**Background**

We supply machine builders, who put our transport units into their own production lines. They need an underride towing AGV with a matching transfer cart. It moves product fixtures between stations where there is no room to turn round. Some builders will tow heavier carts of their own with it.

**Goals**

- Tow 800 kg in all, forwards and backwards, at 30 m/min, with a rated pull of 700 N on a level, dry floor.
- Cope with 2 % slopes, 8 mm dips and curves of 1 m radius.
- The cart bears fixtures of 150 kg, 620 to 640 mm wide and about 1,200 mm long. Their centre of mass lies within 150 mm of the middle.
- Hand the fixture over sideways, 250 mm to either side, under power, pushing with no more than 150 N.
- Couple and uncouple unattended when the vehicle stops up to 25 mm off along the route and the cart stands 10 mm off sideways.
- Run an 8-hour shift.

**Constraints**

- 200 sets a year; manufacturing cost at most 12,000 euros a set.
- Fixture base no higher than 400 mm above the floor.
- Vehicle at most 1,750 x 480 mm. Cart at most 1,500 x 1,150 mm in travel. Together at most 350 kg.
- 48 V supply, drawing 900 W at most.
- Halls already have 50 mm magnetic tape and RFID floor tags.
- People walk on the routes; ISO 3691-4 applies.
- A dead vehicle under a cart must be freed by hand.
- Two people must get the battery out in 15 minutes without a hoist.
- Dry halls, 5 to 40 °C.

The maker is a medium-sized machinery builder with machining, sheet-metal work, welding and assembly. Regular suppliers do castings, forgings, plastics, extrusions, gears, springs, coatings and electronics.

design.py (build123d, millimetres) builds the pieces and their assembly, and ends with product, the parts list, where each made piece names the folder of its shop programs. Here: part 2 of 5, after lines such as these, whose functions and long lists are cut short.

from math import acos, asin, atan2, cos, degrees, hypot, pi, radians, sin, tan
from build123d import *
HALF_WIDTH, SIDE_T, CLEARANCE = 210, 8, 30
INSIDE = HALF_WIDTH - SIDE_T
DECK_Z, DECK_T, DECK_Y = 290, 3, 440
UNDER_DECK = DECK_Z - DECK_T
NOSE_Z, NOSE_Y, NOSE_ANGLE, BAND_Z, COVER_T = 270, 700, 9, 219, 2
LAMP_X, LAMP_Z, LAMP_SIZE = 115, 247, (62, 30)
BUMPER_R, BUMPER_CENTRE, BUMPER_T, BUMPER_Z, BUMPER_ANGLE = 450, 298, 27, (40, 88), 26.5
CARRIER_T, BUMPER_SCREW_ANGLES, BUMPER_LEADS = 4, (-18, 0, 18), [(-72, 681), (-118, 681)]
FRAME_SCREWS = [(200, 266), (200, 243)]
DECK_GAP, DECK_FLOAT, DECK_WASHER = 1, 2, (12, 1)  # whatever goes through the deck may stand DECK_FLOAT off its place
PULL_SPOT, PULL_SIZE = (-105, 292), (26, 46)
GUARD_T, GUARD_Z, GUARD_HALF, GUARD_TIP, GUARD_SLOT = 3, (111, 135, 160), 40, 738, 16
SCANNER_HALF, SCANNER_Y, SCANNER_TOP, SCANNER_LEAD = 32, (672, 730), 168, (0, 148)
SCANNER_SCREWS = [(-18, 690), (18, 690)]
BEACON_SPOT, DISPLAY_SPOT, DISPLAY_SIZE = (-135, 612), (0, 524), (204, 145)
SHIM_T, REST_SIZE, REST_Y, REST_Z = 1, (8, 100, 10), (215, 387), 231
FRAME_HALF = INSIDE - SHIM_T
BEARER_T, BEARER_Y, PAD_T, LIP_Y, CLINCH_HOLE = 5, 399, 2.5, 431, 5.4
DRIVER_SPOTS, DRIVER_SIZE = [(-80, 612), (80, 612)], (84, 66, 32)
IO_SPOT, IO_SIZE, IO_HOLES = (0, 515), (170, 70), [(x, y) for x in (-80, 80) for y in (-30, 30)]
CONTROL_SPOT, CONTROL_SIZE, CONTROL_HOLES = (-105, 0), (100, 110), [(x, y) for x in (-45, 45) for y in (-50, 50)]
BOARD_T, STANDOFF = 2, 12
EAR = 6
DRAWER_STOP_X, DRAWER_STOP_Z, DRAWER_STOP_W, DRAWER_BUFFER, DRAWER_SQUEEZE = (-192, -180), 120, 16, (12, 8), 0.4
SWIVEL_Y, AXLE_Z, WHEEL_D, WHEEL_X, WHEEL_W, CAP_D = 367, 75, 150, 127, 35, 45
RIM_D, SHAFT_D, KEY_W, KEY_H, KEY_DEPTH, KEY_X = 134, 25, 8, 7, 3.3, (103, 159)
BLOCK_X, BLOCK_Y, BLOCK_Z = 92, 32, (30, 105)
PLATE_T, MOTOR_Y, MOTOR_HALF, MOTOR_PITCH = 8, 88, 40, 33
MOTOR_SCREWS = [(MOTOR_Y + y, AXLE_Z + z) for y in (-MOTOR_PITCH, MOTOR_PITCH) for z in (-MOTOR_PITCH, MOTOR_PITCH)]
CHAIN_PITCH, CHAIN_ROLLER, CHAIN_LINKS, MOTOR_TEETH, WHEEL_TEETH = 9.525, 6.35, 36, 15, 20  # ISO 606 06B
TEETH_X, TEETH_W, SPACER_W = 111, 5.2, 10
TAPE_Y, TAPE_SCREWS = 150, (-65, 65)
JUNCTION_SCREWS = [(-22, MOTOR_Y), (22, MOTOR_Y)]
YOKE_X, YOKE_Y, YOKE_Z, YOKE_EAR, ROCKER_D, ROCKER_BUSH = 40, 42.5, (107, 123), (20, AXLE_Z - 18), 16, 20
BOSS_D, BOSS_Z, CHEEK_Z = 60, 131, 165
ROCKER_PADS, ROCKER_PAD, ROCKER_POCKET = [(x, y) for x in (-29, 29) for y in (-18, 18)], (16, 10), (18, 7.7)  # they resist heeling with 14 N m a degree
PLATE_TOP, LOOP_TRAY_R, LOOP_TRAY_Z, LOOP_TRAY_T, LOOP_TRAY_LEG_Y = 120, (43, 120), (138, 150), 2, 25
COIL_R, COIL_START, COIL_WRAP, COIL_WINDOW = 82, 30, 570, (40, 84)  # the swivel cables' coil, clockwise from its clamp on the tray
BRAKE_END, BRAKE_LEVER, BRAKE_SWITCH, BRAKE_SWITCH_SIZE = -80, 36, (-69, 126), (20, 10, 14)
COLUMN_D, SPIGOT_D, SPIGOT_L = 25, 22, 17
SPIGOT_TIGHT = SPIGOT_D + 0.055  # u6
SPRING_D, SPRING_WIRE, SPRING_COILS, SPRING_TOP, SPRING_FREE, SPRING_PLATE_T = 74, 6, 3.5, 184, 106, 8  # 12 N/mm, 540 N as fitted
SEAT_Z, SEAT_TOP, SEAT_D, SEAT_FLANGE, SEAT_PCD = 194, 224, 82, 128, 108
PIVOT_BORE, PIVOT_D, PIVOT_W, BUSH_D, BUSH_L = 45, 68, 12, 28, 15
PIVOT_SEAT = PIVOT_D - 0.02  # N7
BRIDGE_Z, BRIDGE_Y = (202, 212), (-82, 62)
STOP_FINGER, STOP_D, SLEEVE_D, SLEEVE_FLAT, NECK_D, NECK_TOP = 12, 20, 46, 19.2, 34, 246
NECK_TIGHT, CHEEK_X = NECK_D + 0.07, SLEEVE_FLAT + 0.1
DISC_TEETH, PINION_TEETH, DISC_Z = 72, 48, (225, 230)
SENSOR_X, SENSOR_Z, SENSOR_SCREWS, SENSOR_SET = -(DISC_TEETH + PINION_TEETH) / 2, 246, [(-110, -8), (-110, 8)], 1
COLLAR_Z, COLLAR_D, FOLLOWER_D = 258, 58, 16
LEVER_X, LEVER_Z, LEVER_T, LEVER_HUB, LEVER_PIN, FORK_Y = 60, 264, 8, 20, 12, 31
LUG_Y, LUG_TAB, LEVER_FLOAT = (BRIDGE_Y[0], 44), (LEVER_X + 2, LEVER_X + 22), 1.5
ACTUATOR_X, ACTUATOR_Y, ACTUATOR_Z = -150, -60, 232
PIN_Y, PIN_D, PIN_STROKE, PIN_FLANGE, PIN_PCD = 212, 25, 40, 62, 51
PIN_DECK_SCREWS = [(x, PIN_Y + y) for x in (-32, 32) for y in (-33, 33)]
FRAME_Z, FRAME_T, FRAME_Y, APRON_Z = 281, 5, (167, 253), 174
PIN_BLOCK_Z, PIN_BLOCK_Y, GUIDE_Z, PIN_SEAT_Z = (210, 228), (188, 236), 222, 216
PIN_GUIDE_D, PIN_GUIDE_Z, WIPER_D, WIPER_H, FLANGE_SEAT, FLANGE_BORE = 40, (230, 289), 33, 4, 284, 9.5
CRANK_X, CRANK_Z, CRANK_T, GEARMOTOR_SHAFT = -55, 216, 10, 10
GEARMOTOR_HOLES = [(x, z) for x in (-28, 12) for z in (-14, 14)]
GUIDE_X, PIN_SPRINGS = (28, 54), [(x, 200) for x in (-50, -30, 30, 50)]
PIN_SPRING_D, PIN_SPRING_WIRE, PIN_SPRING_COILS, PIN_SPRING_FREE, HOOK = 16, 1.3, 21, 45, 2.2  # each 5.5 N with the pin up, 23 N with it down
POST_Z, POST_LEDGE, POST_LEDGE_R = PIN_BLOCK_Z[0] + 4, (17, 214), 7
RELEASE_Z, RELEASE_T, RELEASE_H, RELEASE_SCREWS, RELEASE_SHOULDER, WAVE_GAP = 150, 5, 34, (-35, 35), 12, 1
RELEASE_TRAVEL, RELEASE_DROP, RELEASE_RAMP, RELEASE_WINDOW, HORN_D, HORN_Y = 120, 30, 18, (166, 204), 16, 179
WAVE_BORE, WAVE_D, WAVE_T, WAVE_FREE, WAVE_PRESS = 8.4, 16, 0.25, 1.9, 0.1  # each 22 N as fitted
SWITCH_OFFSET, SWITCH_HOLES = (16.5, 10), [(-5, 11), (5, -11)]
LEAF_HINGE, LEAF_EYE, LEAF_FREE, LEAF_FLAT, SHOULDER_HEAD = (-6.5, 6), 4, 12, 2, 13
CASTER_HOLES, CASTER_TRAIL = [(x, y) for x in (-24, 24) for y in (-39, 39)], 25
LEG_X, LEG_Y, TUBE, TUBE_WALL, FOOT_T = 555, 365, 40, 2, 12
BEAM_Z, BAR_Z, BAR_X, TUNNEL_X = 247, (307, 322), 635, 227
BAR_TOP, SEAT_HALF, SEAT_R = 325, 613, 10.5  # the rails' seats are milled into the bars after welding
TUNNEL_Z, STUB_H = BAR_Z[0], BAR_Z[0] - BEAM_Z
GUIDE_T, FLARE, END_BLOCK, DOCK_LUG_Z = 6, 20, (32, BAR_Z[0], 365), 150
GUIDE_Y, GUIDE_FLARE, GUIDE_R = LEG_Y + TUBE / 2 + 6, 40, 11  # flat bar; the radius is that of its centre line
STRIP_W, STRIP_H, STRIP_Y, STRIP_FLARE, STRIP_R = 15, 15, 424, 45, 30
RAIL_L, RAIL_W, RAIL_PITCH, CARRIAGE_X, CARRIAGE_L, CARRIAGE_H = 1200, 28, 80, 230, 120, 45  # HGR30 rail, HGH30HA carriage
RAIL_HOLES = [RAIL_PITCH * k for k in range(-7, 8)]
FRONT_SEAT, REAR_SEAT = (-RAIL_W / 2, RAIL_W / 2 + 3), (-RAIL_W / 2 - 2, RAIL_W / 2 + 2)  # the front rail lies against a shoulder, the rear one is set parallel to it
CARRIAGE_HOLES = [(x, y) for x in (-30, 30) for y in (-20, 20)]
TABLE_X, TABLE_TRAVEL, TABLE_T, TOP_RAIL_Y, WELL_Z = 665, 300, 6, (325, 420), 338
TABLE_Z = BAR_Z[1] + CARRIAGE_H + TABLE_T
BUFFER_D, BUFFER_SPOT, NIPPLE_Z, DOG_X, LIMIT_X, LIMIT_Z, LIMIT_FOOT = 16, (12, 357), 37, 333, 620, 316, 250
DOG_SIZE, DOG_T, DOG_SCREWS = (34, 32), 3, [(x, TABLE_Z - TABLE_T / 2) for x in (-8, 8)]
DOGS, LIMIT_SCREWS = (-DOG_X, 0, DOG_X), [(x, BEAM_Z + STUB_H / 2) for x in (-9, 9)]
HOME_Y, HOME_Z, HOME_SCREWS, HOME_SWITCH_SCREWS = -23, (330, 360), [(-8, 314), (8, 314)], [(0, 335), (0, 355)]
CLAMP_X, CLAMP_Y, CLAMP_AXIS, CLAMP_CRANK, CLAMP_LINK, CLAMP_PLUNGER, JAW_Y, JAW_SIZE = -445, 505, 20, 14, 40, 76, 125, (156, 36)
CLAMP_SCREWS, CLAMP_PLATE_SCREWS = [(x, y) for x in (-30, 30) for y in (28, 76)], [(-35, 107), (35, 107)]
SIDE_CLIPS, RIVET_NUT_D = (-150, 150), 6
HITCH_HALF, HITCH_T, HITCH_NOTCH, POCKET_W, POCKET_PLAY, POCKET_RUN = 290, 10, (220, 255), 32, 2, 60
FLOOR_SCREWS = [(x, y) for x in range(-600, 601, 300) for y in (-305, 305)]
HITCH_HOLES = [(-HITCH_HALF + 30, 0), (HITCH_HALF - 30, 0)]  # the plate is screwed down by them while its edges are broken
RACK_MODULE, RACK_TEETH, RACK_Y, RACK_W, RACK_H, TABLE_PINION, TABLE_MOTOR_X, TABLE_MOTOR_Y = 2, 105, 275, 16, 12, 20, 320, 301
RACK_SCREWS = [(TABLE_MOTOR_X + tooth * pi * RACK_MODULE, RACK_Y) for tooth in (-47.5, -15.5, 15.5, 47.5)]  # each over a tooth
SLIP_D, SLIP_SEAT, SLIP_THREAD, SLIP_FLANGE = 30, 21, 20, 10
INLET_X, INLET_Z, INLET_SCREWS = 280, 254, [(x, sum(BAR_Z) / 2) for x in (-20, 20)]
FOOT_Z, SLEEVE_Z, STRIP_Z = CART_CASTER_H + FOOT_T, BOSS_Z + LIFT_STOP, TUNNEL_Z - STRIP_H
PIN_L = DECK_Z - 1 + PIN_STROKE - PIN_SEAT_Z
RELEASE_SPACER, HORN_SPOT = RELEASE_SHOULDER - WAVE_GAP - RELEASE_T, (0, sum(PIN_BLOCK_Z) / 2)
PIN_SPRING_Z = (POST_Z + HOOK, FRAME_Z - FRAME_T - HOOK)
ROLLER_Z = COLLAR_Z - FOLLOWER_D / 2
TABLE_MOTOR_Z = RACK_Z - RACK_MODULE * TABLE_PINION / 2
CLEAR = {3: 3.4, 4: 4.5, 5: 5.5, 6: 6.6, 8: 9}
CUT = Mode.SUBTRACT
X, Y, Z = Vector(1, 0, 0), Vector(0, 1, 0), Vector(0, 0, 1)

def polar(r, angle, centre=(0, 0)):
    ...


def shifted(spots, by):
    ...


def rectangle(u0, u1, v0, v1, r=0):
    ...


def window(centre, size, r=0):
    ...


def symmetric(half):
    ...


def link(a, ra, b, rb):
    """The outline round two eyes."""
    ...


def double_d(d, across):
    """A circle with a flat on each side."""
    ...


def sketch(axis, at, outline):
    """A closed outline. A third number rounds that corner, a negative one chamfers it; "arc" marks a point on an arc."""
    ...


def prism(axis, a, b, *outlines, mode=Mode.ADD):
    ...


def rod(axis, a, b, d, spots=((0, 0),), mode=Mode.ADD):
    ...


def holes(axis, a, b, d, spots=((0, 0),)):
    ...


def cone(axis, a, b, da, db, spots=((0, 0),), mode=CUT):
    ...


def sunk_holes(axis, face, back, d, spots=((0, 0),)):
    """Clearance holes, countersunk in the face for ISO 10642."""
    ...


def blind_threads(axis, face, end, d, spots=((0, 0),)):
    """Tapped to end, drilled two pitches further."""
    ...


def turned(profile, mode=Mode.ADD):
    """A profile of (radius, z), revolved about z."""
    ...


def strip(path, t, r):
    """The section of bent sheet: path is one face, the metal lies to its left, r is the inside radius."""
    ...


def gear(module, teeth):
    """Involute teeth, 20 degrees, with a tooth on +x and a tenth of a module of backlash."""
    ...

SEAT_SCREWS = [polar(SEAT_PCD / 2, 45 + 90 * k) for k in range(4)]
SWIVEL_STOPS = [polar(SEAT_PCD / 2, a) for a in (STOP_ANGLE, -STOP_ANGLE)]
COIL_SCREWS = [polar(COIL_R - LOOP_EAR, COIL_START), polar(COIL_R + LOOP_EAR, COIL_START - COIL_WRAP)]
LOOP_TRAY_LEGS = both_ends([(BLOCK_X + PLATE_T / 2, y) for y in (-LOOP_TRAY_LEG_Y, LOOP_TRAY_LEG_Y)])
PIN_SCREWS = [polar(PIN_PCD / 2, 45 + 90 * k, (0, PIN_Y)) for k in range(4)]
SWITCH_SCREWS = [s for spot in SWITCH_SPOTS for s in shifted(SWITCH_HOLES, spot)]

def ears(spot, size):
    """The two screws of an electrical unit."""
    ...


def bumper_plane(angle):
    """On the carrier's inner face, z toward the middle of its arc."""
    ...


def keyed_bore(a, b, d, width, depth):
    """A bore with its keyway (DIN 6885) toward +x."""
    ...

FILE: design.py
def make_loop_tray():
    """An open ring on the drive unit: the swivel cables' coil opens and closes between its two walls, clear of the spring and the tyres."""
    (inner, outer), (low, high), t, draft = LOOP_TRAY_R, LOOP_TRAY_Z, LOOP_TRAY_T, 0.2
    with BuildPart() as tray:
        turned([(inner, low), (outer, low), (outer - draft, high, 0.6), (outer - t + draft, high, 0.6), (outer - t, low + t, 1),
                (inner + t, low + t, 1), (inner + t - draft, high, 0.6), (inner + draft, high, 0.6)])
        mouth = [(*polar(COIL_R + r, a), 5) for r, a in ((-12, COIL_WINDOW[0]), (18, COIL_WINDOW[0]), (18, COIL_WINDOW[1]), (-12, COIL_WINDOW[1]))]
        prism("z", low, low + t, mouth, mode=CUT)  # the cables come up through it from the junction box
        holes("z", low, low + t, CLEAR[4], COIL_SCREWS[:1])
        cone("z", PLATE_TOP, low, 12, 12 + 3 * draft, LOOP_TRAY_LEGS, Mode.ADD)
        cone("z", PLATE_TOP + 3, low + t, 8.4, 8.4 + 3 * draft, LOOP_TRAY_LEGS)
        rims = lambda z, r: [e for e in tray.edges().filter_by(GeomType.CIRCLE) if abs(e.arc_center.Z - z) < 0.01 and abs(e.radius - r) < 0.01]
        fillet(rims(low, 6 + 1.5 * draft), 0.8)
        fillet(rims(PLATE_TOP + 3, 4.2), 0.6)
        holes("z", PLATE_TOP, PLATE_TOP + 3, CLEAR[4], LOOP_TRAY_LEGS)
    return tray.part


def make_yoke():
    """Its boss centres the spring and is the lift's stop; the two cheeks slide on the sleeve's flats and turn it with the unit."""
    (roof, top), (ear, tip) = YOKE_Z, YOKE_EAR
    with BuildPart() as yoke:
        prism("z", roof, top, rectangle(-YOKE_X, YOKE_X, -YOKE_Y, YOKE_Y, 4))
        prism("z", tip, roof, rectangle(-ear, ear, BLOCK_Y + 0.5, YOKE_Y), rectangle(-ear, ear, -YOKE_Y, -BLOCK_Y - 0.5))
        rod("z", top, CHEEK_Z, BOSS_D)
        prism("z", BOSS_Z, CHEEK_Z, window((0, 0), (2 * CHEEK_X, 2 * BOSS_D)), mode=CUT)
        holes("y", -YOKE_Y, YOKE_Y, ROCKER_D, [(0, AXLE_Z)])
        holes("z", BOSS_Z - SPIGOT_L, BOSS_Z, SPIGOT_D)
        cone("z", BOSS_Z, BOSS_Z - 0.5, SPIGOT_D + 1, SPIGOT_D)
        sunk_holes("z", roof, BOSS_Z - SPIGOT_L, 8)
        holes("z", roof, roof + ROCKER_POCKET[1], ROCKER_POCKET[0], ROCKER_PADS)
    return yoke.part


def headed_pin(d, grip, groove, clip):
    """Head above z = 0; the groove takes a DIN 6799 clip."""
    r, a, b = d / 2 - 0.025, -grip - 0.1, -grip - clip - 0.15
    turned([(0, 3), (d / 2 + 3, 3, -0.5), (d / 2 + 3, 0), (r, 0), (r, a), (groove / 2, a), (groove / 2, b), (r, b), (r, b - 2.5, -0.8), (0, b - 2.5)])


def make_rocker_pin():
    with BuildPart() as pin:
        headed_pin(ROCKER_D, 2 * YOKE_Y, 12, 1.3)
    return pin.part


def make_column():
    r, low, top = COLUMN_D / 2 - 0.03, BOSS_Z - SPIGOT_L + 0.5, COLLAR_Z + 2
    with BuildPart() as column:
        turned([(0, low), (SPIGOT_TIGHT / 2, low, -0.5), (SPIGOT_TIGHT / 2, BOSS_Z), (r, BOSS_Z), (r, top, -0.5), (0, top)])
        blind_threads("z", low, low + 15, 8)
        blind_threads("z", top, top - 16, 8)
    return column.part


def make_lift_collar():
    with BuildPart() as collar:
        turned([(CLEAR[8] / 2, 2), (COLUMN_D / 2 + 0.05, 2), (COLUMN_D / 2 + 0.05, 0), (COLLAR_D / 2, 0, -0.3), (COLLAR_D / 2, 8, -1), (8.96, 8), (CLEAR[8] / 2, 3.54)])
    return collar.part


def make_drive_spring():
    with BuildPart() as spring:
        turned(rectangle(SPRING_D / 2 - SPRING_WIRE, SPRING_D / 2, 0, SPRING_TOP - YOKE_Z[1]))
    return spring.part


def make_spring_plate():
    """Two flats key it to the sleeve; its finger meets the swivel's buffers."""
    top, r, half = SPRING_TOP + SPRING_PLATE_T, SPRING_D / 2 + 4, STOP_FINGER / 2
    with BuildPart() as plate:
        rod("z", SPRING_TOP, top, 2 * r)
        prism("z", SPRING_TOP, top, [(0, -half), (SEAT_PCD / 2 + 6, -half, 2), (SEAT_PCD / 2 + 6, half, 2), (0, half)])
        prism("z", SPRING_TOP, top, double_d(SLEEVE_D + 0.4, 2 * SLEEVE_FLAT + 0.4), mode=CUT)
    return plate.part


def make_pivot_sleeve():
    """The column's bushes sit in its two ends. Out of the vehicle the lift collar lies on its neck and keeps the spring captive."""
    r, shoulder, neck = PIVOT_BORE / 2 + 0.005, SPRING_TOP + SPRING_PLATE_T, NECK_D / 2 - 0.2
    with BuildPart() as sleeve:
        turned([(BUSH_D / 2, SLEEVE_Z, -0.5), (SLEEVE_D / 2, SLEEVE_Z, -1), (SLEEVE_D / 2, shoulder), (25.5, shoulder), (25.5, SEAT_Z), (r, SEAT_Z), (r, SEAT_TOP, -0.5),
                (NECK_TIGHT / 2, SEAT_TOP), (NECK_TIGHT / 2, DISC_Z[1]), (neck, DISC_Z[1] + 1), (neck, NECK_TOP, -0.5), (BUSH_D / 2, NECK_TOP, -0.5)])
        prism("z", SLEEVE_Z, shoulder, rectangle(-30, -SLEEVE_FLAT, -20, 20), rectangle(SLEEVE_FLAT, 30, -20, 20), mode=CUT)
    return sleeve.part


def make_pivot_seat():
    r = PIVOT_SEAT / 2
    with BuildPart() as seat:
        turned([(r, SEAT_Z, -0.5), (SEAT_FLANGE / 2, SEAT_Z, -0.5), (SEAT_FLANGE / 2, BRIDGE_Z[0], -0.5), (SEAT_D / 2, BRIDGE_Z[0]), (SEAT_D / 2, SEAT_TOP, -1),
                (r, SEAT_TOP, -0.5), (r, SEAT_TOP - PIVOT_W), (r - 3, SEAT_TOP - PIVOT_W), (r - 3, SEAT_Z + PIVOT_W), (r, SEAT_Z + PIVOT_W)])
        holes("z", SEAT_Z, BRIDGE_Z[0], 8, SEAT_SCREWS + SWIVEL_STOPS)
    return seat.part


def make_toothed_disc():
    """Pressed on the sleeve's neck; it drives nothing but the angle sensor."""
    with BuildPart() as disc:
        prism("z", *DISC_Z, gear(1, DISC_TEETH))
        rod("z", SEAT_TOP, DISC_Z[0], PIVOT_BORE + 5)
        holes("z", SEAT_TOP, DISC_Z[1], NECK_D)
        cone("z", SEAT_TOP, SEAT_TOP + 0.5, NECK_D + 1, NECK_D)
    return disc.part


def make_sensor_pinion():
    with BuildPart() as pinion:
        prism("z", *DISC_Z, gear(1, PINION_TEETH))
        rod("z", DISC_Z[1], DISC_Z[1] + 8, 18)
        holes("z", DISC_Z[0], DISC_Z[1] + 8, 6)
        holes("x", 0, 10, 3, [(0, DISC_Z[1] + 4.5)])
    return pinion.part


def make_sensor_bracket():
    """The slots in its foot set the pinion's mesh."""
    riser, foot = SENSOR_X - 34, BRIDGE_Z[1] + 2
    with BuildPart() as bracket:
        prism("y", -15, 15, strip([(SENSOR_X + 15, SENSOR_Z), (riser - 2, SENSOR_Z), (riser - 2, foot), (SENSOR_SCREWS[0][0] - 8, foot)], 2, 2))
        holes("z", SENSOR_Z - 2, SENSOR_Z, 10.2, [(SENSOR_X, 0)])
        prism("z", BRIDGE_Z[1], foot, *[window(spot, (CLEAR[4] + 2 * SENSOR_SET, CLEAR[4]), CLEAR[4] / 2) for spot in SENSOR_SCREWS], mode=CUT)
    return bracket.part


def make_lever_hub():
    length = LUG_Y[1] - LUG_Y[0] - LEVER_T - 1
    with BuildPart() as hub:
        turned(rectangle(LEVER_PIN / 2 + 0.05, LEVER_HUB / 2, 0, length, -0.5))
    return hub.part


def make_fork_arm():
    with BuildPart() as arm:
        prism("y", 0, LEVER_T, link((LEVER_X, LEVER_Z), 16, (0, ROLLER_Z), FOLLOWER_D / 2 - 0.5))
        holes("y", 0, LEVER_T, LEVER_HUB + 0.2, [(LEVER_X, LEVER_Z)])
        holes("y", 0, LEVER_T, 6, [(0, ROLLER_Z)])
    return arm.part


def make_drive_arm():
    with BuildPart() as arm:
        prism("y", -LEVER_T / 2, LEVER_T / 2, link((LEVER_X, LEVER_Z), 16, (LEVER_X, ACTUATOR_Z), 10))
        holes("y", -LEVER_T / 2, LEVER_T / 2, LEVER_HUB + 0.2, [(LEVER_X, LEVER_Z)])
        holes("y", -LEVER_T / 2, LEVER_T / 2, 8.1, [(LEVER_X, ACTUATOR_Z)])
    return arm.part


def make_lever_pin():
    with BuildPart() as pin:
        headed_pin(LEVER_PIN, LUG_Y[1] + LEVER_T - LUG_Y[0] + LEVER_FLOAT, 9, 1.1)
    return pin.part


def make_pin_frame():
    low, back = FRAME_Z - FRAME_T, FRAME_Y[1]
    half = FRAME_HALF - 2 * FRAME_T - 6
    with BuildPart() as frame:
        prism("y", FRAME_Y[0], back - 2 * FRAME_T - 6, strip([(FRAME_HALF, REST_Z), (FRAME_HALF, FRAME_Z), (-FRAME_HALF, FRAME_Z), (-FRAME_HALF, REST_Z)], FRAME_T, FRAME_T))
        prism("x", -half, half, strip([(back, APRON_Z), (back, FRAME_Z), (FRAME_Y[0], FRAME_Z)], FRAME_T, FRAME_T))
        prism("y", back - FRAME_T, back, rectangle(-half - 20, CRANK_X - 42, APRON_Z - 20, 256, 8), rectangle(GUIDE_X[1] + 34, half + 20, APRON_Z - 20, 256, 8),
              *[rectangle(x - 4.2, x + 4.2, APRON_Z - 10, GUIDE_Z + 5, 4.2) for x in GUIDE_X], mode=CUT)
        holes("z", low, FRAME_Z, PIN_GUIDE_D + 0.4, [(0, PIN_Y)])
        holes("z", low, FRAME_Z, 5, PIN_SCREWS)
        holes("z", low, FRAME_Z, 4, PIN_SPRINGS)
        holes("x", -INSIDE, INSIDE, 5, FRAME_SCREWS)
        holes("y", back - FRAME_T, back, 14, [(CRANK_X, CRANK_Z)])
        sunk_holes("y", back - FRAME_T, back, 4, shifted(GEARMOTOR_HOLES, (CRANK_X, CRANK_Z)))
        holes("y", back - FRAME_T, back, 3, SWITCH_SCREWS)
    return frame.part


def make_deck_pad():
    with BuildPart() as pad:
        prism("z", FRAME_Z, UNDER_DECK, window((0, PIN_Y), (84, 84), 6))
        holes("z", FRAME_Z, UNDER_DECK, PIN_FLANGE + 2, [(0, PIN_Y)])
        holes("z", FRAME_Z, UNDER_DECK, 4, PIN_DECK_SCREWS)
    return pad.part


def make_pin_guide():
    """A plain bush in each end takes the towing moment; a wiper closes the top."""
    (low, high), spots = PIN_GUIDE_Z, shifted(PIN_SCREWS, (0, -PIN_Y))
    with BuildPart() as guide:
        turned([(BUSH_D / 2, low, -0.5), (PIN_GUIDE_D / 2, low, -1), (PIN_GUIDE_D / 2, FRAME_Z), (PIN_FLANGE / 2, FRAME_Z), (PIN_FLANGE / 2, high, -0.5),
                (WIPER_D / 2, high, -0.3), (WIPER_D / 2, high - WIPER_H), (BUSH_D / 2, high - WIPER_H, -0.5)])
        holes("z", FRAME_Z, high, CLEAR[5], spots)
        holes("z", FLANGE_SEAT, high, FLANGE_BORE, spots)
    return guide.part


def make_tow_pin():
    """It stands on the floor of its seat in the block."""
    r = PIN_D / 2 - 0.025
    with BuildPart() as pin:
        turned([(0, 0), (r, 0, -1), (r, PIN_L, -3), (0, PIN_L)])
        blind_threads("z", 0, 18, 8)
    return pin.part


def pin_block_outline():
    near, far = PIN_BLOCK_Y
    side = GUIDE_X[1] + 10
    return [(CRANK_X - 31, far, 2), (CRANK_X - 31, far - 16, 2), (-side, far - 16, 8), (-side, near, 4), (side, near, 4), (side, far, 2)]


def make_pin_block():
    """The spring posts stand on two ledges that are open to the front and the ends, where a spring hook reaches their eyes."""
    (near, far), (x, y) = PIN_BLOCK_Y, POST_LEDGE
    with BuildPart() as block:
        prism("z", *PIN_BLOCK_Z, pin_block_outline())
        rod("y", HORN_Y, near, HORN_D, [HORN_SPOT])
        prism("z", POST_Z, PIN_BLOCK_Z[1], *[rectangle(*sorted((side * x, side * (x + 60))), near - 10, y, POST_LEDGE_R) for side in (-1, 1)], mode=CUT)
        holes("z", PIN_SEAT_Z, PIN_BLOCK_Z[1], PIN_D, [(0, PIN_Y)])
        sunk_holes("z", PIN_BLOCK_Z[0], PIN_SEAT_Z, 8, [(0, PIN_Y)])
        holes("z", *PIN_BLOCK_Z, 4, PIN_SPRINGS)
        blind_threads("y", far, far - 12, 6, [(x, GUIDE_Z) for x in GUIDE_X])
        blind_threads("y", HORN_Y, HORN_Y + 12, 6, [HORN_SPOT])
    return block.part


def make_release_slide():
    """Pulled out of the plain side, its ramp presses the roller on the pin block's horn down and its flat holds it there, with the pin 8 under the cart."""
    low, high, grip, tail = RELEASE_Z - RELEASE_H / 2, RELEASE_Z + RELEASE_H / 2, HALF_WIDTH - 2, RELEASE_SCREWS[0] - RELEASE_TRAVEL - 15
    flat, heel, toe, tip = HORN_SPOT[1] + FOLLOWER_D / 2 - RELEASE_DROP, -15 - RELEASE_TRAVEL, 10 - RELEASE_TRAVEL, -FOLLOWER_D / 2 - 4
    mouth = flat + (tip - toe) * tan(radians(RELEASE_RAMP))
    faces = (-RELEASE_T / 2, RELEASE_T / 2)
    with BuildPart() as slide:
        prism("y", *faces, [(tail, low, 4), (grip, low, 12), (grip, high, 12), (heel, high, 6), (heel, flat, 6), (toe, flat, 20), (tip, mouth, 3),
                            (tip, mouth + 12, 3), (heel - 25, mouth + 12, 10), (tail, high, 10)])
        prism("y", *faces, rectangle(RELEASE_SCREWS[0] - RELEASE_TRAVEL - 4, RELEASE_SCREWS[1] + 4, RELEASE_Z - 4.2, RELEASE_Z + 4.2, 4.2), mode=CUT)
        holes("y", *faces, 22, [(grip - RELEASE_H / 2, RELEASE_Z)])
    return slide.part


def make_release_spacer():
    with BuildPart() as spacer:
        turned([(4.1, 0), (10, 0, -0.3), (10, RELEASE_SPACER, -0.3), (4.1, RELEASE_SPACER)])
    return spacer.part


def make_crank():
    """About the motor shaft, the crank pin up."""
    with BuildPart() as crank:
        prism("y", 0, CRANK_T, link((0, 0), 13, (0, PIN_STROKE / 2), 9))
        holes("y", 0, CRANK_T, GEARMOTOR_SHAFT)
        holes("y", 0, CRANK_T, 6, [(0, PIN_STROKE / 2)])
        holes("z", -14, 0, 5, [(0, CRANK_T / 2)])
    return crank.part


def make_pin_spring():
    with BuildPart() as spring:
        turned(rectangle(PIN_SPRING_D / 2 - PIN_SPRING_WIRE, PIN_SPRING_D / 2, 0, PIN_SPRING_Z[1] - PIN_SPRING_Z[0]))
    return spring.part


# Boards
def board(size, spots):
    prism("z", 0, BOARD_T, window((0, 0), size))
    holes("z", 0, BOARD_T, 3.2, spots)


def make_control_board():
    with BuildPart() as pcb:
        board(CONTROL_SIZE, CONTROL_HOLES)
    return pcb.part


def make_io_board():
    with BuildPart() as pcb:
        board(IO_SIZE, IO_HOLES)
    return pcb.part


# The cart
def square_tube(axis, length, height=TUBE):
    prism(axis, 0, length, window((0, 0), (TUBE, height), 2 * TUBE_WALL))
    prism(axis, 0, length, window((0, 0), (TUBE - 2 * TUBE_WALL, height - 2 * TUBE_WALL), TUBE_WALL), mode=CUT)


def make_leg():
    with BuildPart() as leg:
        square_tube("z", BEAM_Z - FOOT_Z)
        holes("y", 0, TUBE, 4, [(0, 20)])  # vent
    return leg.part


def make_stub_beam():
    with BuildPart() as beam:
        square_tube("x", BAR_X - TUNNEL_X, STUB_H)
        nuts = [(LIMIT_X - TUNNEL_X + x, 0) for x, _ in LIMIT_SCREWS]
        holes("y", -TUBE, 0, RIVET_NUT_D, nuts)
        cone("y", -TUBE / 2, -TUBE / 2 + 1, RIVET_NUT_D + 2, RIVET_NUT_D, nuts)
    return beam.part


def make_side_beam():
    with BuildPart() as beam:
        square_tube("y", 2 * LEG_Y - TUBE)
        holes("z", -TUBE, 0, 4, [(0, LEG_Y - TUBE / 2)])  # vent
    return beam.part


def make_foot():
    with BuildPart() as foot:
        prism("z", 0, FOOT_T, window((0, 0), (68, 100), 4))
        holes("z", 0, FOOT_T, CLEAR[6], CASTER_HOLES)
    return foot.part


def make_gusset():
    with BuildPart() as gusset:
        prism("x", -2, 2, [(0, 0, -8), (70, 0), (70, -8), (8, -70), (0, -70)])
    return gusset.part


def make_dock_lug():
    with BuildPart() as lug:
        prism("z", 0, 10, [(0, -14), (28, -14, 4), (28, 14, 4), (0, 14)])
        holes("z", 0, 10, 8, [(16, 0)])
    return lug.part


def rail_bar_features(seat):
    prism("x", -BAR_X, BAR_X, rectangle(-TUBE / 2, TUBE / 2, BAR_Z[0], BAR_TOP))
    prism("z", BAR_Z[1], BAR_TOP, rectangle(-SEAT_HALF, SEAT_HALF, *seat, SEAT_R), mode=CUT)
    holes("z", *BAR_Z, 8, [(x, 0) for x in RAIL_HOLES])


def make_rear_rail_bar():
    with BuildPart() as bar:
        rail_bar_features(REAR_SEAT)
    return bar.part


def make_front_rail_bar():
    with BuildPart() as bar:
        rail_bar_features(FRONT_SEAT)
        blind_threads("y", -TUBE / 2, -TUBE / 2 + 10, 4, shifted(INLET_SCREWS, (INLET_X, 0)) + HOME_SCREWS)
    return bar.part


def make_end_block():
    with BuildPart() as block:
        prism("z", END_BLOCK[1], END_BLOCK[2], rectangle(0, END_BLOCK[0], -TUBE / 2, TUBE / 2))
        blind_threads("x", 0, 10, 6, [BUFFER_SPOT])
    return block.part

def flared(end, mouth):
    """The tunnel's side, opening out at both ends."""
    return [polar(mouth, FLARE - 90, (TUNNEL_X, -end)), (TUNNEL_X, -end), (TUNNEL_X, end), polar(mouth, 90 - FLARE, (TUNNEL_X, end))]


def make_tunnel_guide():
    with BuildPart() as guide:
        prism("z", BEAM_Z, STRIP_Z, strip(flared(GUIDE_Y, GUIDE_FLARE), GUIDE_T, GUIDE_R - GUIDE_T / 2))
    return guide.part


def make_guide_strip():
    """The deck's rollers run between two of these, which centres the cart within 2."""
    with BuildPart() as bar:
        prism("z", STRIP_Z, TUNNEL_Z, strip(flared(STRIP_Y, STRIP_FLARE), STRIP_W, STRIP_R - STRIP_W / 2))
    return bar.part


def make_hitch_plate():
    """It ties the frame across the tunnel. Each pocket is a square-walled slot that runs on toward the middle. The vehicle aims half of that run short,
    so one pin rises at once. It then creeps toward the end whose pin is up, which is backward if it has overrun, until that pin meets its slot's
    outer end and the other springs in. It tows only with both pins up, and they then have 4 of play between them."""
    half, ends = LEG_Y - TUBE / 2, (PIN_Y - PIN_D / 2 - POCKET_RUN, PIN_Y + PIN_D / 2 + POCKET_PLAY)
    with BuildPart() as plate:
        prism("z", TUNNEL_Z, TUNNEL_Z + HITCH_T, [(-HITCH_HALF, -half), (HITCH_HALF, -half), (HITCH_HALF, HITCH_NOTCH[1], 6), (*HITCH_NOTCH, 6), (HITCH_NOTCH[0], half), (-HITCH_HALF, half)])
        prism("z", TUNNEL_Z, TUNNEL_Z + HITCH_T, *[rectangle(-POCKET_W / 2, POCKET_W / 2, *sorted(side * y for y in ends), 6) for side in (-1, 1)], mode=CUT)
        holes("z", TUNNEL_Z, TUNNEL_Z + HITCH_T, CLEAR[6], HITCH_HOLES)
    return plate.part


def make_table_motor_plate():
    a, b, shaft = TABLE_MOTOR_Y - 4, TABLE_MOTOR_Y, (TABLE_MOTOR_X, TABLE_MOTOR_Z)
    with BuildPart() as plate:
        prism("y", a, b, [(TUNNEL_X, BEAM_Z + 6), (LEG_X - TUBE / 2, BEAM_Z + 6), (LEG_X - TUBE / 2, BEAM_Z + TUBE - 6), (TABLE_MOTOR_X + 50, TABLE_MOTOR_Z + 21, 10),
                          (TABLE_MOTOR_X - 50, TABLE_MOTOR_Z + 21, 10), (TUNNEL_X, STRIP_Z - 4)])
        # The motor comes in from below; its screws' slots set the mesh.
        prism("y", a, b, rectangle(TABLE_MOTOR_X - 6, TABLE_MOTOR_X + 6, BEAM_Z - 10, TABLE_MOTOR_Z + 7, 6), mode=CUT)
        prism("y", a, b, *[window(s, (CLEAR[4], CLEAR[4] + 2), CLEAR[4] / 2) for s in shifted([(-x, z) for x, z in GEARMOTOR_HOLES], shaft)], mode=CUT)
    return plate.part


def make_table_pinion():
    """It is driven only through its two faces, by the slip hub's linings."""
    with BuildPart() as pinion:
        prism("z", 0, RACK_W, gear(RACK_MODULE, TABLE_PINION))
        holes("z", 0, RACK_W, SLIP_SEAT)
        cone("z", RACK_W, RACK_W - 0.5, SLIP_SEAT + 1, SLIP_SEAT)
    return pinion.part


def make_rack():
    """Pitch line on z = 0, teeth down, a gap in the middle."""
    step, m, slope = pi * RACK_MODULE, RACK_MODULE, tan(radians(20))
    half, back = RACK_TEETH * step / 2, RACK_H - m
    flanks = [(-step / 4 - 0.1 - m * slope, -m), (-step / 4 - 0.1 + 1.25 * m * slope, 1.25 * m), (step / 4 + 0.1 - 1.25 * m * slope, 1.25 * m), (step / 4 + 0.1 + m * slope, -m)]
    teeth = [(k * step + x, z) for k in range(-(RACK_TEETH // 2), RACK_TEETH // 2 + 1) for x, z in flanks]
    with BuildPart() as rack:
        prism("y", -RACK_W / 2, RACK_W / 2, [(-half, back), (-half, -m), *teeth, (half, -m), (half, back)])
        blind_threads("z", back, back - 5.2, 4, shifted(RACK_SCREWS, (-TABLE_MOTOR_X, -RACK_Y)))
    return rack.part


def top_rail_section(side):
    inner, outer = TOP_RAIL_Y
    foot, under = WELL_Z - TABLE_T, TABLE_Z - TABLE_T
    return [(side * y, z, r) for y, z, r in [(inner, TABLE_Z, 1), (outer, TABLE_Z, 1), (outer, under, 1), (inner + 8, under, 1), (inner + 8, foot - TABLE_T, 1),
                                             (inner - 35, foot - TABLE_T, 1), (inner - 35, foot, 0.5), (inner, foot, 0.5)]]


def top_rail_features(side):
    flange = (TABLE_Z - TABLE_T, TABLE_Z)
    prism("x", -TABLE_X, TABLE_X, top_rail_section(side))
    holes("z", *flange, CLEAR[8], [s for x in (-CARRIAGE_X, CARRIAGE_X) for s in shifted(CARRIAGE_HOLES, (x, side * LEG_Y))])
    holes("z", *flange, 5, [(CLAMP_X + x, side * (CLAMP_Y - y)) for x, y in CLAMP_PLATE_SCREWS])
    holes("z", WELL_Z - 2 * TABLE_T, WELL_Z - TABLE_T, 4, [s for s in FLOOR_SCREWS if s[1] * side > 0])


def make_front_top_rail():
    with BuildPart() as rail:
        top_rail_features(-1)
        blind_threads("y", -TOP_RAIL_Y[1], 9 - TOP_RAIL_Y[1], 3, [(dog + x, z) for dog in DOGS for x, z in DOG_SCREWS])
    return rail.part


def make_rear_top_rail():
    with BuildPart() as rail:
        top_rail_features(1)
    return rail.part


def make_table_floor():
    with BuildPart() as floor:
        prism("z", WELL_Z - TABLE_T, WELL_Z, window((0, 0), (2 * TABLE_X, 2 * TOP_RAIL_Y[0] - 2), 2))
        sunk_holes("z", WELL_Z, WELL_Z - TABLE_T, 4, FLOOR_SCREWS + RACK_SCREWS)
    return floor.part


def make_dog():
    (width, height), back, top = DOG_SIZE, -TOP_RAIL_Y[1], TABLE_Z + 2
    with BuildPart() as dog:
        prism("y", back - DOG_T, back, symmetric([(width / 2, top - height, 9), (width / 2, top, 1)]))
        holes("y", back - DOG_T, back, CLEAR[3], DOG_SCREWS)
    return dog.part


def make_home_bracket():
    """On the front of the rail bar, which is y = 0. It holds the home switch behind the middle dog."""
    with BuildPart() as bracket:
        prism("x", -15, 15, strip([(0, BAR_Z[0] + 1), (0, BAR_TOP - 1), (HOME_Y + 2, BAR_TOP - 1), (HOME_Y + 2, HOME_Z[1] + 1)], 2, 2))
        holes("y", -2, 0, CLEAR[4], HOME_SCREWS)
        holes("y", HOME_Y, HOME_Y + 2, 3, HOME_SWITCH_SCREWS)
    return bracket.part


def make_clamp_plate():
    """Origin under the handle's pivot, y toward the load."""
    with BuildPart() as plate:
        prism("z", -TABLE_T, 0, rectangle(-50, 50, 13, 120, 4))
        holes("z", -TABLE_T, 0, 6, CLAMP_SCREWS)
        sunk_holes("z", 0, -TABLE_T, 5, CLAMP_PLATE_SCREWS)
    return plate.part


def make_jaw():
    with BuildPart() as jaw:
        prism("y", 0, TABLE_T, window((0, 0), JAW_SIZE, 2))
        sunk_holes("y", TABLE_T, 0, 8)
    return jaw.part


# Standard parts
def hexagon(across):
    return [polar(across / 2 / cos(radians(30)), 60 * k) for k in range(6)]


def make_cap_screw(d, length):
    head, key = {3: (5.5, 2.5), 4: (7, 3), 5: (8.5, 4), 6: (10, 5), 8: (13, 6)}[d]
    with BuildPart() as screw:
        turned([(0, -length), (d / 2, -length, -0.1 * d), (d / 2, 0), (head / 2, 0), (head / 2, d, -0.08 * d), (0, d)])
        prism("z", 0.45 * d, d, hexagon(key), mode=CUT)
    return screw.part


def make_button_screw(d, length):
    head, key = {3: (5.7, 2), 4: (7.6, 2.5), 5: (9.5, 3), 6: (10.5, 4)}[d]
    with BuildPart() as screw:
        turned([(0, -length), (d / 2, -length, -0.1 * d), (d / 2, 0), (head / 2, 0), (head / 2, 0.08 * d), (0.38 * head, 0.37 * d, "arc"), (0.65 * key, 0.55 * d), (0, 0.55 * d)])
        prism("z", 0.2 * d, d, hexagon(key), mode=CUT)
    return screw.part


def make_deck_screw(length):
    """A button head screw on its captive washer, whose underside is z = 0."""
    (across, t), plain = DECK_WASHER, make_button_screw(4, length)
    with BuildPart() as screw:
        rod("z", 0, t, across)
        add(Pos(0, 0, t) * plain)
    return screw.part


def make_sunk_screw(d, length):
    with BuildPart() as screw:
        turned([(0, -length), (d / 2, -length, -0.1 * d), (d / 2, -0.62 * d), (1.12 * d, 0), (0, 0)])
        prism("z", -0.44 * d, 0, hexagon({3: 2, 4: 2.5, 5: 3, 6: 4, 8: 5}[d]), mode=CUT)
    return screw.part


def make_set_screw(d, length):
    with BuildPart() as screw:
        turned([(0, -length), (d / 2, -length, -0.12 * d), (d / 2, 0), (0, 0)])
        prism("z", -0.4 * length, 0, hexagon(d / 2), mode=CUT)
    return screw.part


def make_hex_bolt(d, length, across, head):
    with BuildPart() as bolt:
        prism("z", 0, head, hexagon(across))
        rod("z", -length, 0, d)
    return bolt.part


def make_nut(d, across, height):
    with BuildPart() as nut:
        prism("z", 0, height, hexagon(across))
        holes("z", 0, height, d)
    return nut.part


def make_lock_nut(d, across, height, crown):
    with BuildPart() as nut:
        prism("z", 0, height, hexagon(across))
        cone("z", height, crown, 0.94 * across, 0.8 * across, mode=Mode.ADD)
        holes("z", 0, crown, d)
    return nut.part


def make_clinch_nut():
    with BuildPart() as nut:
        turned([(2, -0.9), (CLINCH_HOLE / 2, -0.9), (CLINCH_HOLE / 2, 0), (3.95, 0), (3.95, 2), (2, 2)])
    return nut.part


def make_rivet_nut():
    r = RIVET_NUT_D / 2
    with BuildPart() as nut:
        turned([(2, -12), (r, -12), (r, -1), (r + 1, 0), (2.3, 0), (2.3, -4), (2, -4)])
    return nut.part


def make_ring(bore, outside, length):
    """Bearing rings, bushes, spacers and standoffs."""
    with BuildPart() as ring:
        turned(rectangle(bore / 2, outside / 2, 0, length))
    return ring.part


PIVOT_RACE = [(26, 0), (26, 3), (29, 6, "arc"), (26, 9), (26, PIVOT_W)]


def make_pivot_bearing_inner():
    with BuildPart() as ring:
        turned([(PIVOT_BORE / 2, 0), *PIVOT_RACE, (PIVOT_BORE / 2, PIVOT_W)])
    return ring.part


def make_pivot_bearing_outer():
    with BuildPart() as ring:
        turned([(PIVOT_D / 2, 0), *[(r + 0.05, *rest) for r, *rest in PIVOT_RACE], (PIVOT_D / 2, PIVOT_W)])
    return ring.part


def make_e_clip(groove, outside, t):
    with BuildPart() as clip:
        turned(rectangle(groove / 2, outside / 2, 0, t))
        prism("z", 0, t, rectangle(0, outside, -0.43 * groove, 0.43 * groove), mode=CUT)
    return clip.part


def make_stud(d, length):
    with BuildPart() as stud:
        rod("z", 0, length, d)
    return stud.part


def make_clevis_pin():
    with BuildPart() as pin:
        headed_pin(8, 20, 6, 0.7)
    return pin.part


def make_shoulder_screw(length):
    with BuildPart() as screw:
        turned([(0, -9.5), (3, -9.5, -0.6), (3, 0), (4, 0), (4, length), (SHOULDER_HEAD / 2, length), (SHOULDER_HEAD / 2, length + 5.5, -0.5), (0, length + 5.5)])
        prism("z", length + 2, length + 6, hexagon(4), mode=CUT)
    return screw.part


def make_release_washer():
    """Bowed across the slot: its crown presses under the screw's head and its rims on the slide, each drawn WAVE_PRESS into them."""
    r, rim, crown = WAVE_D / 2, -WAVE_PRESS, WAVE_GAP + WAVE_PRESS
    with BuildPart() as washer:
        rod("z", rim, crown + 1, WAVE_D)
        prism("x", -WAVE_D, WAVE_D, [(-r, rim), (0, crown - WAVE_T, "arc"), (r, rim), (r, rim + WAVE_T), (0, crown, "arc"), (-r, rim + WAVE_T)], mode=Mode.INTERSECT)
        holes("z", rim, crown + 1, WAVE_BORE)
    return washer.part


def make_cam_follower():
    with BuildPart() as follower:
        turned([(0, -8), (3, -8, -0.6), (3, 0), (5.5, 0), (5.5, 1), (FOLLOWER_D / 2, 1), (FOLLOWER_D / 2, 12, -0.5), (0, 12)])
        prism("z", 9, 12, hexagon(3), mode=CUT)
    return follower.part


def make_spring_post():
    with BuildPart() as post:
        turned([(0, -4), (2, -4, -0.4), (2, 0), (3, 0), (3, 0.6), (0, 0.6)])
        prism("x", -1, 1, [(-2.5, 0.6), (2.5, 0.6), (2.5, 4.6, 2), (-2.5, 4.6, 2)])
        holes("x", -1, 1, 2, [(0, HOOK - 0.35)])
    return post.part


def make_buffer(length):
    with BuildPart() as buffer:
        turned([(0, -7), (3, -7, -0.6), (3, 0), (BUFFER_D / 2, 0), (BUFFER_D / 2, length, 1), (0, length)])
    return buffer.part


def make_drawer_buffer():
    d, height = DRAWER_BUFFER
    with BuildPart() as buffer:
        turned([(0, -15), (2, -15, -0.4), (2, 0), (d / 2, 0), (d / 2, height, 1), (0, height)])
    return buffer.part


def make_key():
    with BuildPart() as key:
        prism("x", SHAFT_D / 2 - 4, SHAFT_D / 2 - 4 + KEY_H, rectangle(-KEY_W / 2, KEY_W / 2, *KEY_X, KEY_W / 2))
    return key.part


# Bought units of the drive
def pitch_radius(teeth):
    return CHAIN_PITCH / 2 / sin(pi / teeth)


def sprocket(teeth, first):
    """Teeth for the 06B chain, with a gap at the angle first."""
    r, seat, flank, outline = pitch_radius(teeth), CHAIN_ROLLER / 2 + 0.1, radians(24), []
    root = r - seat / sin(flank)
    tip = hypot(r + 2.4, (r + 2.4 - root) * tan(flank))
    half = degrees(acos((r + 2.4) / tip))
    for k in range(teeth):
        gap = first + 360 * k / teeth
        outline += [polar(tip, gap - half), (*polar(root, gap), seat), polar(tip, gap + half)]
    prism("z", TEETH_X, TEETH_X + TEETH_W, outline)


def make_wheel_sprocket():
    with BuildPart() as wheel:
        sprocket(WHEEL_TEETH, 90)
        rod("z", BLOCK_X + SPACER_W, WHEEL_X, 40)
        keyed_bore(BLOCK_X + SPACER_W, WHEEL_X, SHAFT_D, KEY_W, KEY_DEPTH)
    return wheel.part


def make_motor_sprocket():
    with BuildPart() as wheel:
        sprocket(MOTOR_TEETH, -90)
        rod("z", TEETH_X - 10, TEETH_X + 10, 30)
        keyed_bore(TEETH_X - 10, TEETH_X + 10, 15, 5, 2.3)
        holes("x", 0, 16, 5, [(0, TEETH_X - 6.5)])
    return wheel.part


def make_chain():
    big, small, wheel, motor = pitch_radius(WHEEL_TEETH), pitch_radius(MOTOR_TEETH), (0, AXLE_Z), (MOTOR_Y, AXLE_Z)
    lean = asin((big - small) / MOTOR_Y)
    wrap, run = big * (pi / 2 + lean), MOTOR_Y * cos(lean)
    half, rollers = wrap + run + small * (pi / 2 - lean), []
    for k in range(CHAIN_LINKS // 2 + 1):
        s = 2 * half * k / CHAIN_LINKS
        y, z = (polar(big, 180 - degrees(s / big)) if s < wrap else polar(small, degrees((half - s) / small), (MOTOR_Y, 0)) if s > wrap + run
                else polar(s - wrap, -degrees(lean), polar(big, 90 - degrees(lean))))
        rollers += {(y, AXLE_Z + round(z, 6)), (y, AXLE_Z - round(z, 6))}
    with BuildPart() as chain:
        for a in (TEETH_X - 3.8, TEETH_X + TEETH_W + 0.3):
            prism("x", a, a + 3.5, link(wheel, big + 4.1, motor, small + 4.1))
            prism("x", a, a + 3.5, link(wheel, big - 4.1, motor, small - 4.1), mode=CUT)
        rod("x", TEETH_X - 1, TEETH_X + TEETH_W + 1, CHAIN_ROLLER, rollers)
    return chain.part


def brake_switch_block(spot):
    *size, height = BRAKE_SWITCH_SIZE
    prism("z", AXLE_Z - height / 2, AXLE_Z + height / 2, window(spot, size, 1))


def make_brake_switch():
    """It faces the lever's tip across 1, and is on only while the lever is at rest."""
    with BuildPart() as switch:
        brake_switch_block(BRAKE_SWITCH)
    return switch.part


def make_drive_motor():
    """Gearhead, motor and brake in line."""
    centre, side = (MOTOR_Y, AXLE_Z), 2 * MOTOR_HALF
    with BuildPart() as motor:
        prism("x", BLOCK_X - 56, BLOCK_X, window(centre, (side, side), 5))
        prism("x", -44, BLOCK_X - 56, window(centre, (side, side), -12))
        rod("x", BRAKE_END, -44, 64, [centre])
        rod("x", BLOCK_X, BLOCK_X + 3, 34, [centre])
        prism("x", -66, -50, rectangle(MOTOR_Y - 8, MOTOR_Y + 8, AXLE_Z + 28, AXLE_Z + 42, 2))
        brake_switch_block(shifted([BRAKE_SWITCH], (0, -BRAKE_SWITCH_SIZE[1]))[0])
        holes("x", BLOCK_X - 20, BLOCK_X + 3, 15.1, [centre])
        holes("x", BRAKE_END, BRAKE_END + 8, 8.1, [centre])
        holes("x", BLOCK_X - 14, BLOCK_X, 6, MOTOR_SCREWS)
        holes("z", AXLE_Z + MOTOR_HALF - 7, AXLE_Z + MOTOR_HALF, 4, JUNCTION_SCREWS)
    return motor.part


def make_drive_motor_shaft():
    with BuildPart() as shaft:
        turned([(0, BLOCK_X - 20), (7.5, BLOCK_X - 20), (7.5, TEETH_X + 10, -0.5), (0, TEETH_X + 10)])
        prism("x", 5, 9.5, rectangle(-2.5, 2.5, TEETH_X - 10, TEETH_X + 8, 2.5))
    return shaft.part


def make_brake_lever():
    """A hand reaches it through the wheel arch; turned up, it latches the brake open."""
    centre = (MOTOR_Y, AXLE_Z)
    with BuildPart() as lever:
        rod("x", BRAKE_END, BRAKE_END + 8, 8, [centre])
        prism("x", BRAKE_END - 6, BRAKE_END, link(centre, 10, (MOTOR_Y + BRAKE_LEVER, AXLE_Z), 6))
    return lever.part


def make_tape_sensor():
    with BuildPart() as sensor:
        prism("z", BLOCK_Z[0], BLOCK_Z[0] + 20, window((0, TAPE_Y), (150, 25), 3))
        rod("z", BLOCK_Z[0] + 20, BLOCK_Z[0] + 28, 10, [(-30, TAPE_Y)])
        holes("z", BLOCK_Z[0], BLOCK_Z[0] + 20, CLEAR[4], [(x, TAPE_Y) for x in TAPE_SCREWS])
    return sensor.part


def make_unit(size):
    """An electrical unit: its case on a foot with two ears, and a row of keyed sockets on each long side."""
    length, width, height = size
    with BuildPart() as unit:
        prism("z", 0, height, window((0, 0), (length, width - 8), 3))
        prism("z", 0, 3, window((0, 0), (length + 4 * EAR, min(width - 8, 24)), 3))
        prism("z", height - 16, height - 3, window((0, 0), (length - 8, width)))
        holes("z", 0, 3, CLEAR[4], ears((0, 0), size))
    return unit.part


def make_motor_driver():
    """Its two rows of keyed sockets look up into the open nose."""
    length, width, height = DRIVER_SIZE
    with BuildPart() as driver:
        prism("z", 0, height - 8, window((0, 0), (length, width), 3))
        prism("z", 0, 3, window((0, 0), (length + 4 * EAR, 24), 3))
        prism("z", height - 8, height, *[window((0, y), (length - 4, 20)) for y in (-16, 16)])
        holes("z", 0, 3, CLEAR[4], ears((0, 0), DRIVER_SIZE))
    return driver.part


JUNCTION_SIZE = (JUNCTION_SCREWS[1][0] * 2 - 2 * EAR, 56, 22)


def make_angle_sensor():
    with BuildPart() as sensor:
        turned([(3.05, -7.5), (5, -7.5), (5, 0), (11, 0), (11, 18, -1), (0, 18), (0, 4), (3.05, 4)])
    return sensor.part


def make_angle_sensor_shaft():
    with BuildPart() as shaft:
        rod("z", DISC_Z[0], SENSOR_Z + 4, 6)
        prism("z", DISC_Z[0], DISC_Z[1] + 8, rectangle(2.5, 4, -3, 3), mode=CUT)
    return shaft.part


def clevis(x):
    """A slot for a lug and the hole for its pin."""
    prism("z", -11, 11, rectangle(x - 15, x + 15, -LEVER_T / 2 - 0.3, LEVER_T / 2 + 0.3), mode=CUT)
    holes("y", -10, 10, 8, [(x, 0)])


def make_actuator():
    """About its rear eye."""
    with BuildPart() as case:
        rod("x", 18, 162, 36)
        prism("x", -10, 18, window((0, 0), (20, 20), 2))
        clevis(0)
        holes("x", 122, 162, 18.1)
    return case.part


def make_actuator_rod():
    eye = LEVER_X - ACTUATOR_X
    with BuildPart() as ram:
        rod("x", 132, eye - 22, 18)
        prism("x", eye - 22, eye + 9, window((0, 0), (20, 18), 2))
        clevis(eye)
    return ram.part


def make_gearmotor():
    """Worm gearmotor: origin where the shaft leaves the mounting face, the shaft toward -y."""
    with BuildPart() as motor:
        prism("y", 0, 30, rectangle(-38, 20, -20, 20, 4))
        rod("x", -95, -38, 29, [(15, 0)])
        rod("x", -100, -95, 12, [(15, 0)])
        holes("y", 0, 20, GEARMOTOR_SHAFT + 0.1)
        holes("y", 0, 10, 4, GEARMOTOR_HOLES)
    return motor.part


def make_gearmotor_shaft(length):
    with BuildPart() as shaft:
        rod("y", -length, 20, GEARMOTOR_SHAFT - 0.02)
        prism("y", -length, -3, rectangle(-5, 5, -6, -4), mode=CUT)
    return shaft.part


def make_microswitch():
    with BuildPart() as switch:
        prism("y", 0, 10, window((0, 0), (16, 28), 2))
        holes("y", 0, 10, 3.2, SWITCH_HOLES)
        prism("y", 3.4, 8.1, window(LEAF_HINGE, (LEAF_EYE + 0.6, LEAF_EYE + 1)), mode=CUT)
        holes("y", 0, 10, 1.6, [LEAF_HINGE])
    return switch.part


def make_switch_leaf():
    """About its hinge."""
    with BuildPart() as leaf:
        rod("y", 3.5, 8, LEAF_EYE)
        rod("y", 1, 10, 1.5)
        prism("y", 3.5, 8, rectangle(-LEAF_EYE / 2, 0.4 - LEAF_EYE / 2, -20, -0.5))
    return leaf.part


# Casters: the wheel trails toward -y
def make_caster_plate(height):
    with BuildPart() as plate:
        prism("z", height - 3, height, window((0, 0), (64, 96), 6))
        turned([(0, height - 3), (22, height - 3), (19, height - 9), (6, height - 9), (6, height - 12), (0, height - 12)])
        holes("z", height - 3, height, CLEAR[6], CASTER_HOLES)
    return plate.part


def make_caster_fork(height, d):
    top, axle = height - 9, (-CASTER_TRAIL, d / 2)
    with BuildPart() as fork:
        prism("x", -18.5, 18.5, [(22, top, 3), (-24, top, 3), (-CASTER_TRAIL - 12, d / 2 - 9, 8), (-CASTER_TRAIL + 8, d / 2 - 9, 8), (22, top - 16, 6)])
        prism("x", -16, 16, rectangle(-60, 30, 0, top - 6), mode=CUT)
        holes("z", top - 3, top, 12.1)
        rod("x", -24, 26, 8, [axle])
        prism("x", -24, -18.5, shifted(hexagon(13), axle))
        prism("x", 18.5, 24.5, shifted(hexagon(13), axle))
    return fork.part


def make_caster_wheel(d):
    r = d / 2
    with BuildPart() as wheel:
        turned([(4.05, -15.8), (10, -15.8), (10, -9), (r - 12, -9), (r - 10, -14.5), (r, -14.5, 6), (r, 14.5, 6), (r - 10, 14.5), (r - 12, 9), (10, 9), (10, 15.8), (4.05, 15.8)])
    return wheel.part


# Fittings
def make_bumper():
    low, high = BUMPER_Z
    section = sketch("x", 0, [(BUMPER_R, low), (BUMPER_R + BUMPER_T, low, 16), (BUMPER_R + BUMPER_T, high, 16), (BUMPER_R, high)])
    with BuildPart() as edge:
        revolve(Pos(0, BUMPER_CENTRE) * Rot(0, 0, -BUMPER_ANGLE) * section, Axis((0, BUMPER_CENTRE, 0), Z), 2 * BUMPER_ANGLE)
        with Locations(*[bumper_plane(a) for a in BUMPER_SCREW_ANGLES]):
            Cylinder(2.5, 2 * (CARRIER_T + 10), mode=CUT)
    return edge.part


def make_scanner():
    low = GUARD_Z[0] + GUARD_T
    with BuildPart() as scanner:
        prism("z", low, SCANNER_TOP, symmetric([(SCANNER_HALF, SCANNER_Y[0], 2), (SCANNER_HALF, SCANNER_Y[1], 16)]))
        chamfer(scanner.faces().sort_by(Axis.Z)[-1].edges(), 1.5)
        holes("z", low, low + 7, 3, SCANNER_SCREWS)
    return scanner.part


def snap_in(size, r, rim, sheet, depth, proud):
    """A bezel on z = 0, the body through the sheet, and a barb on two sides."""
    length, width = size[0] - rim[0] - 0.3, size[1] - rim[1] - 0.3
    prism("z", 0, proud, window((0, 0), size, r + 2))
    prism("z", -depth, 0, window((0, 0), (length, width), r))
    prism("x", -length / 6, length / 6, symmetric([(width / 2 + 0.65, -sheet - 0.05), (width / 2, -sheet - 3)]))


def make_lamp():
    with BuildPart() as lamp:
        snap_in(LAMP_SIZE, 8, (4, 4), COVER_T, 9, 3)
        fillet(lamp.faces().sort_by(Axis.Z)[-1].edges(), 2)
        prism("y", -10, 10, *[[(x - 1.5, 3), (x, 2.2), (x + 1.5, 3)] for x in range(-20, 21, 8)], mode=CUT)
    return lamp.part


def make_display():
    with BuildPart() as display:
        snap_in(DISPLAY_SIZE, 1, (12, 7), COVER_T, 28, 4)
        prism("z", 3, 4, window((0, 0), (154, 88), 1), mode=CUT)
    return display.part


def make_display_glass():
    with BuildPart() as glass:
        prism("z", 3, 4, window((0, 0), (154, 88), 1))
    return glass.part


def make_flush_pull():
    with BuildPart() as pull:
        snap_in(PULL_SIZE, 4, (4, 4), DECK_T, 12, 1)
        prism("z", -10, 1, window((0, 0), (PULL_SIZE[0] - 9, PULL_SIZE[1] - 9), 3), mode=CUT)
    return pull.part


def make_panel_device(head, depth=30):
    """A 22 mm panel device: head is its profile above the panel, from the outside in."""
    with BuildPart() as device:
        turned([(0, -depth), (10, -depth, -1), (10, -12), (11, -12), (11, 0), *head])
    return device.part


STOP_HEAD = [(15, 0), (15, 6, -1), (9, 6), (9, 11), (18, 11, 1), (18, 19, 3), (0, 21)]
BUTTON_HEAD = [(14, 0), (14, 4, -1), (10, 4), (10, 6, 1), (0, 6)]
SIGNAL_HEAD = [(13, 0), (13, 2), (7, 2), (7, 11, 6), (0, 11)]
BEACON_HEAD = [(23, 0), (23, 4), (20, 4), (20, 18, 12), (0, 18)]
OUTLET_HEAD = [(16, 0), (16, 9, -1.5), (12, 9), (12, 16, -1), (0, 16)]
CAPPED_HEAD = [(14, 0), (14, 3, -1), (11, 3), (11, 9, -1), (0, 9)]


def make_key_switch():
    """With its key drawn out, as in automatic travel."""
    barrel = make_panel_device(CAPPED_HEAD)
    with BuildPart() as switch:
        add(barrel)
        prism("z", 3, 9, window((0, 0), (2, 9)), mode=CUT)
    return switch.part
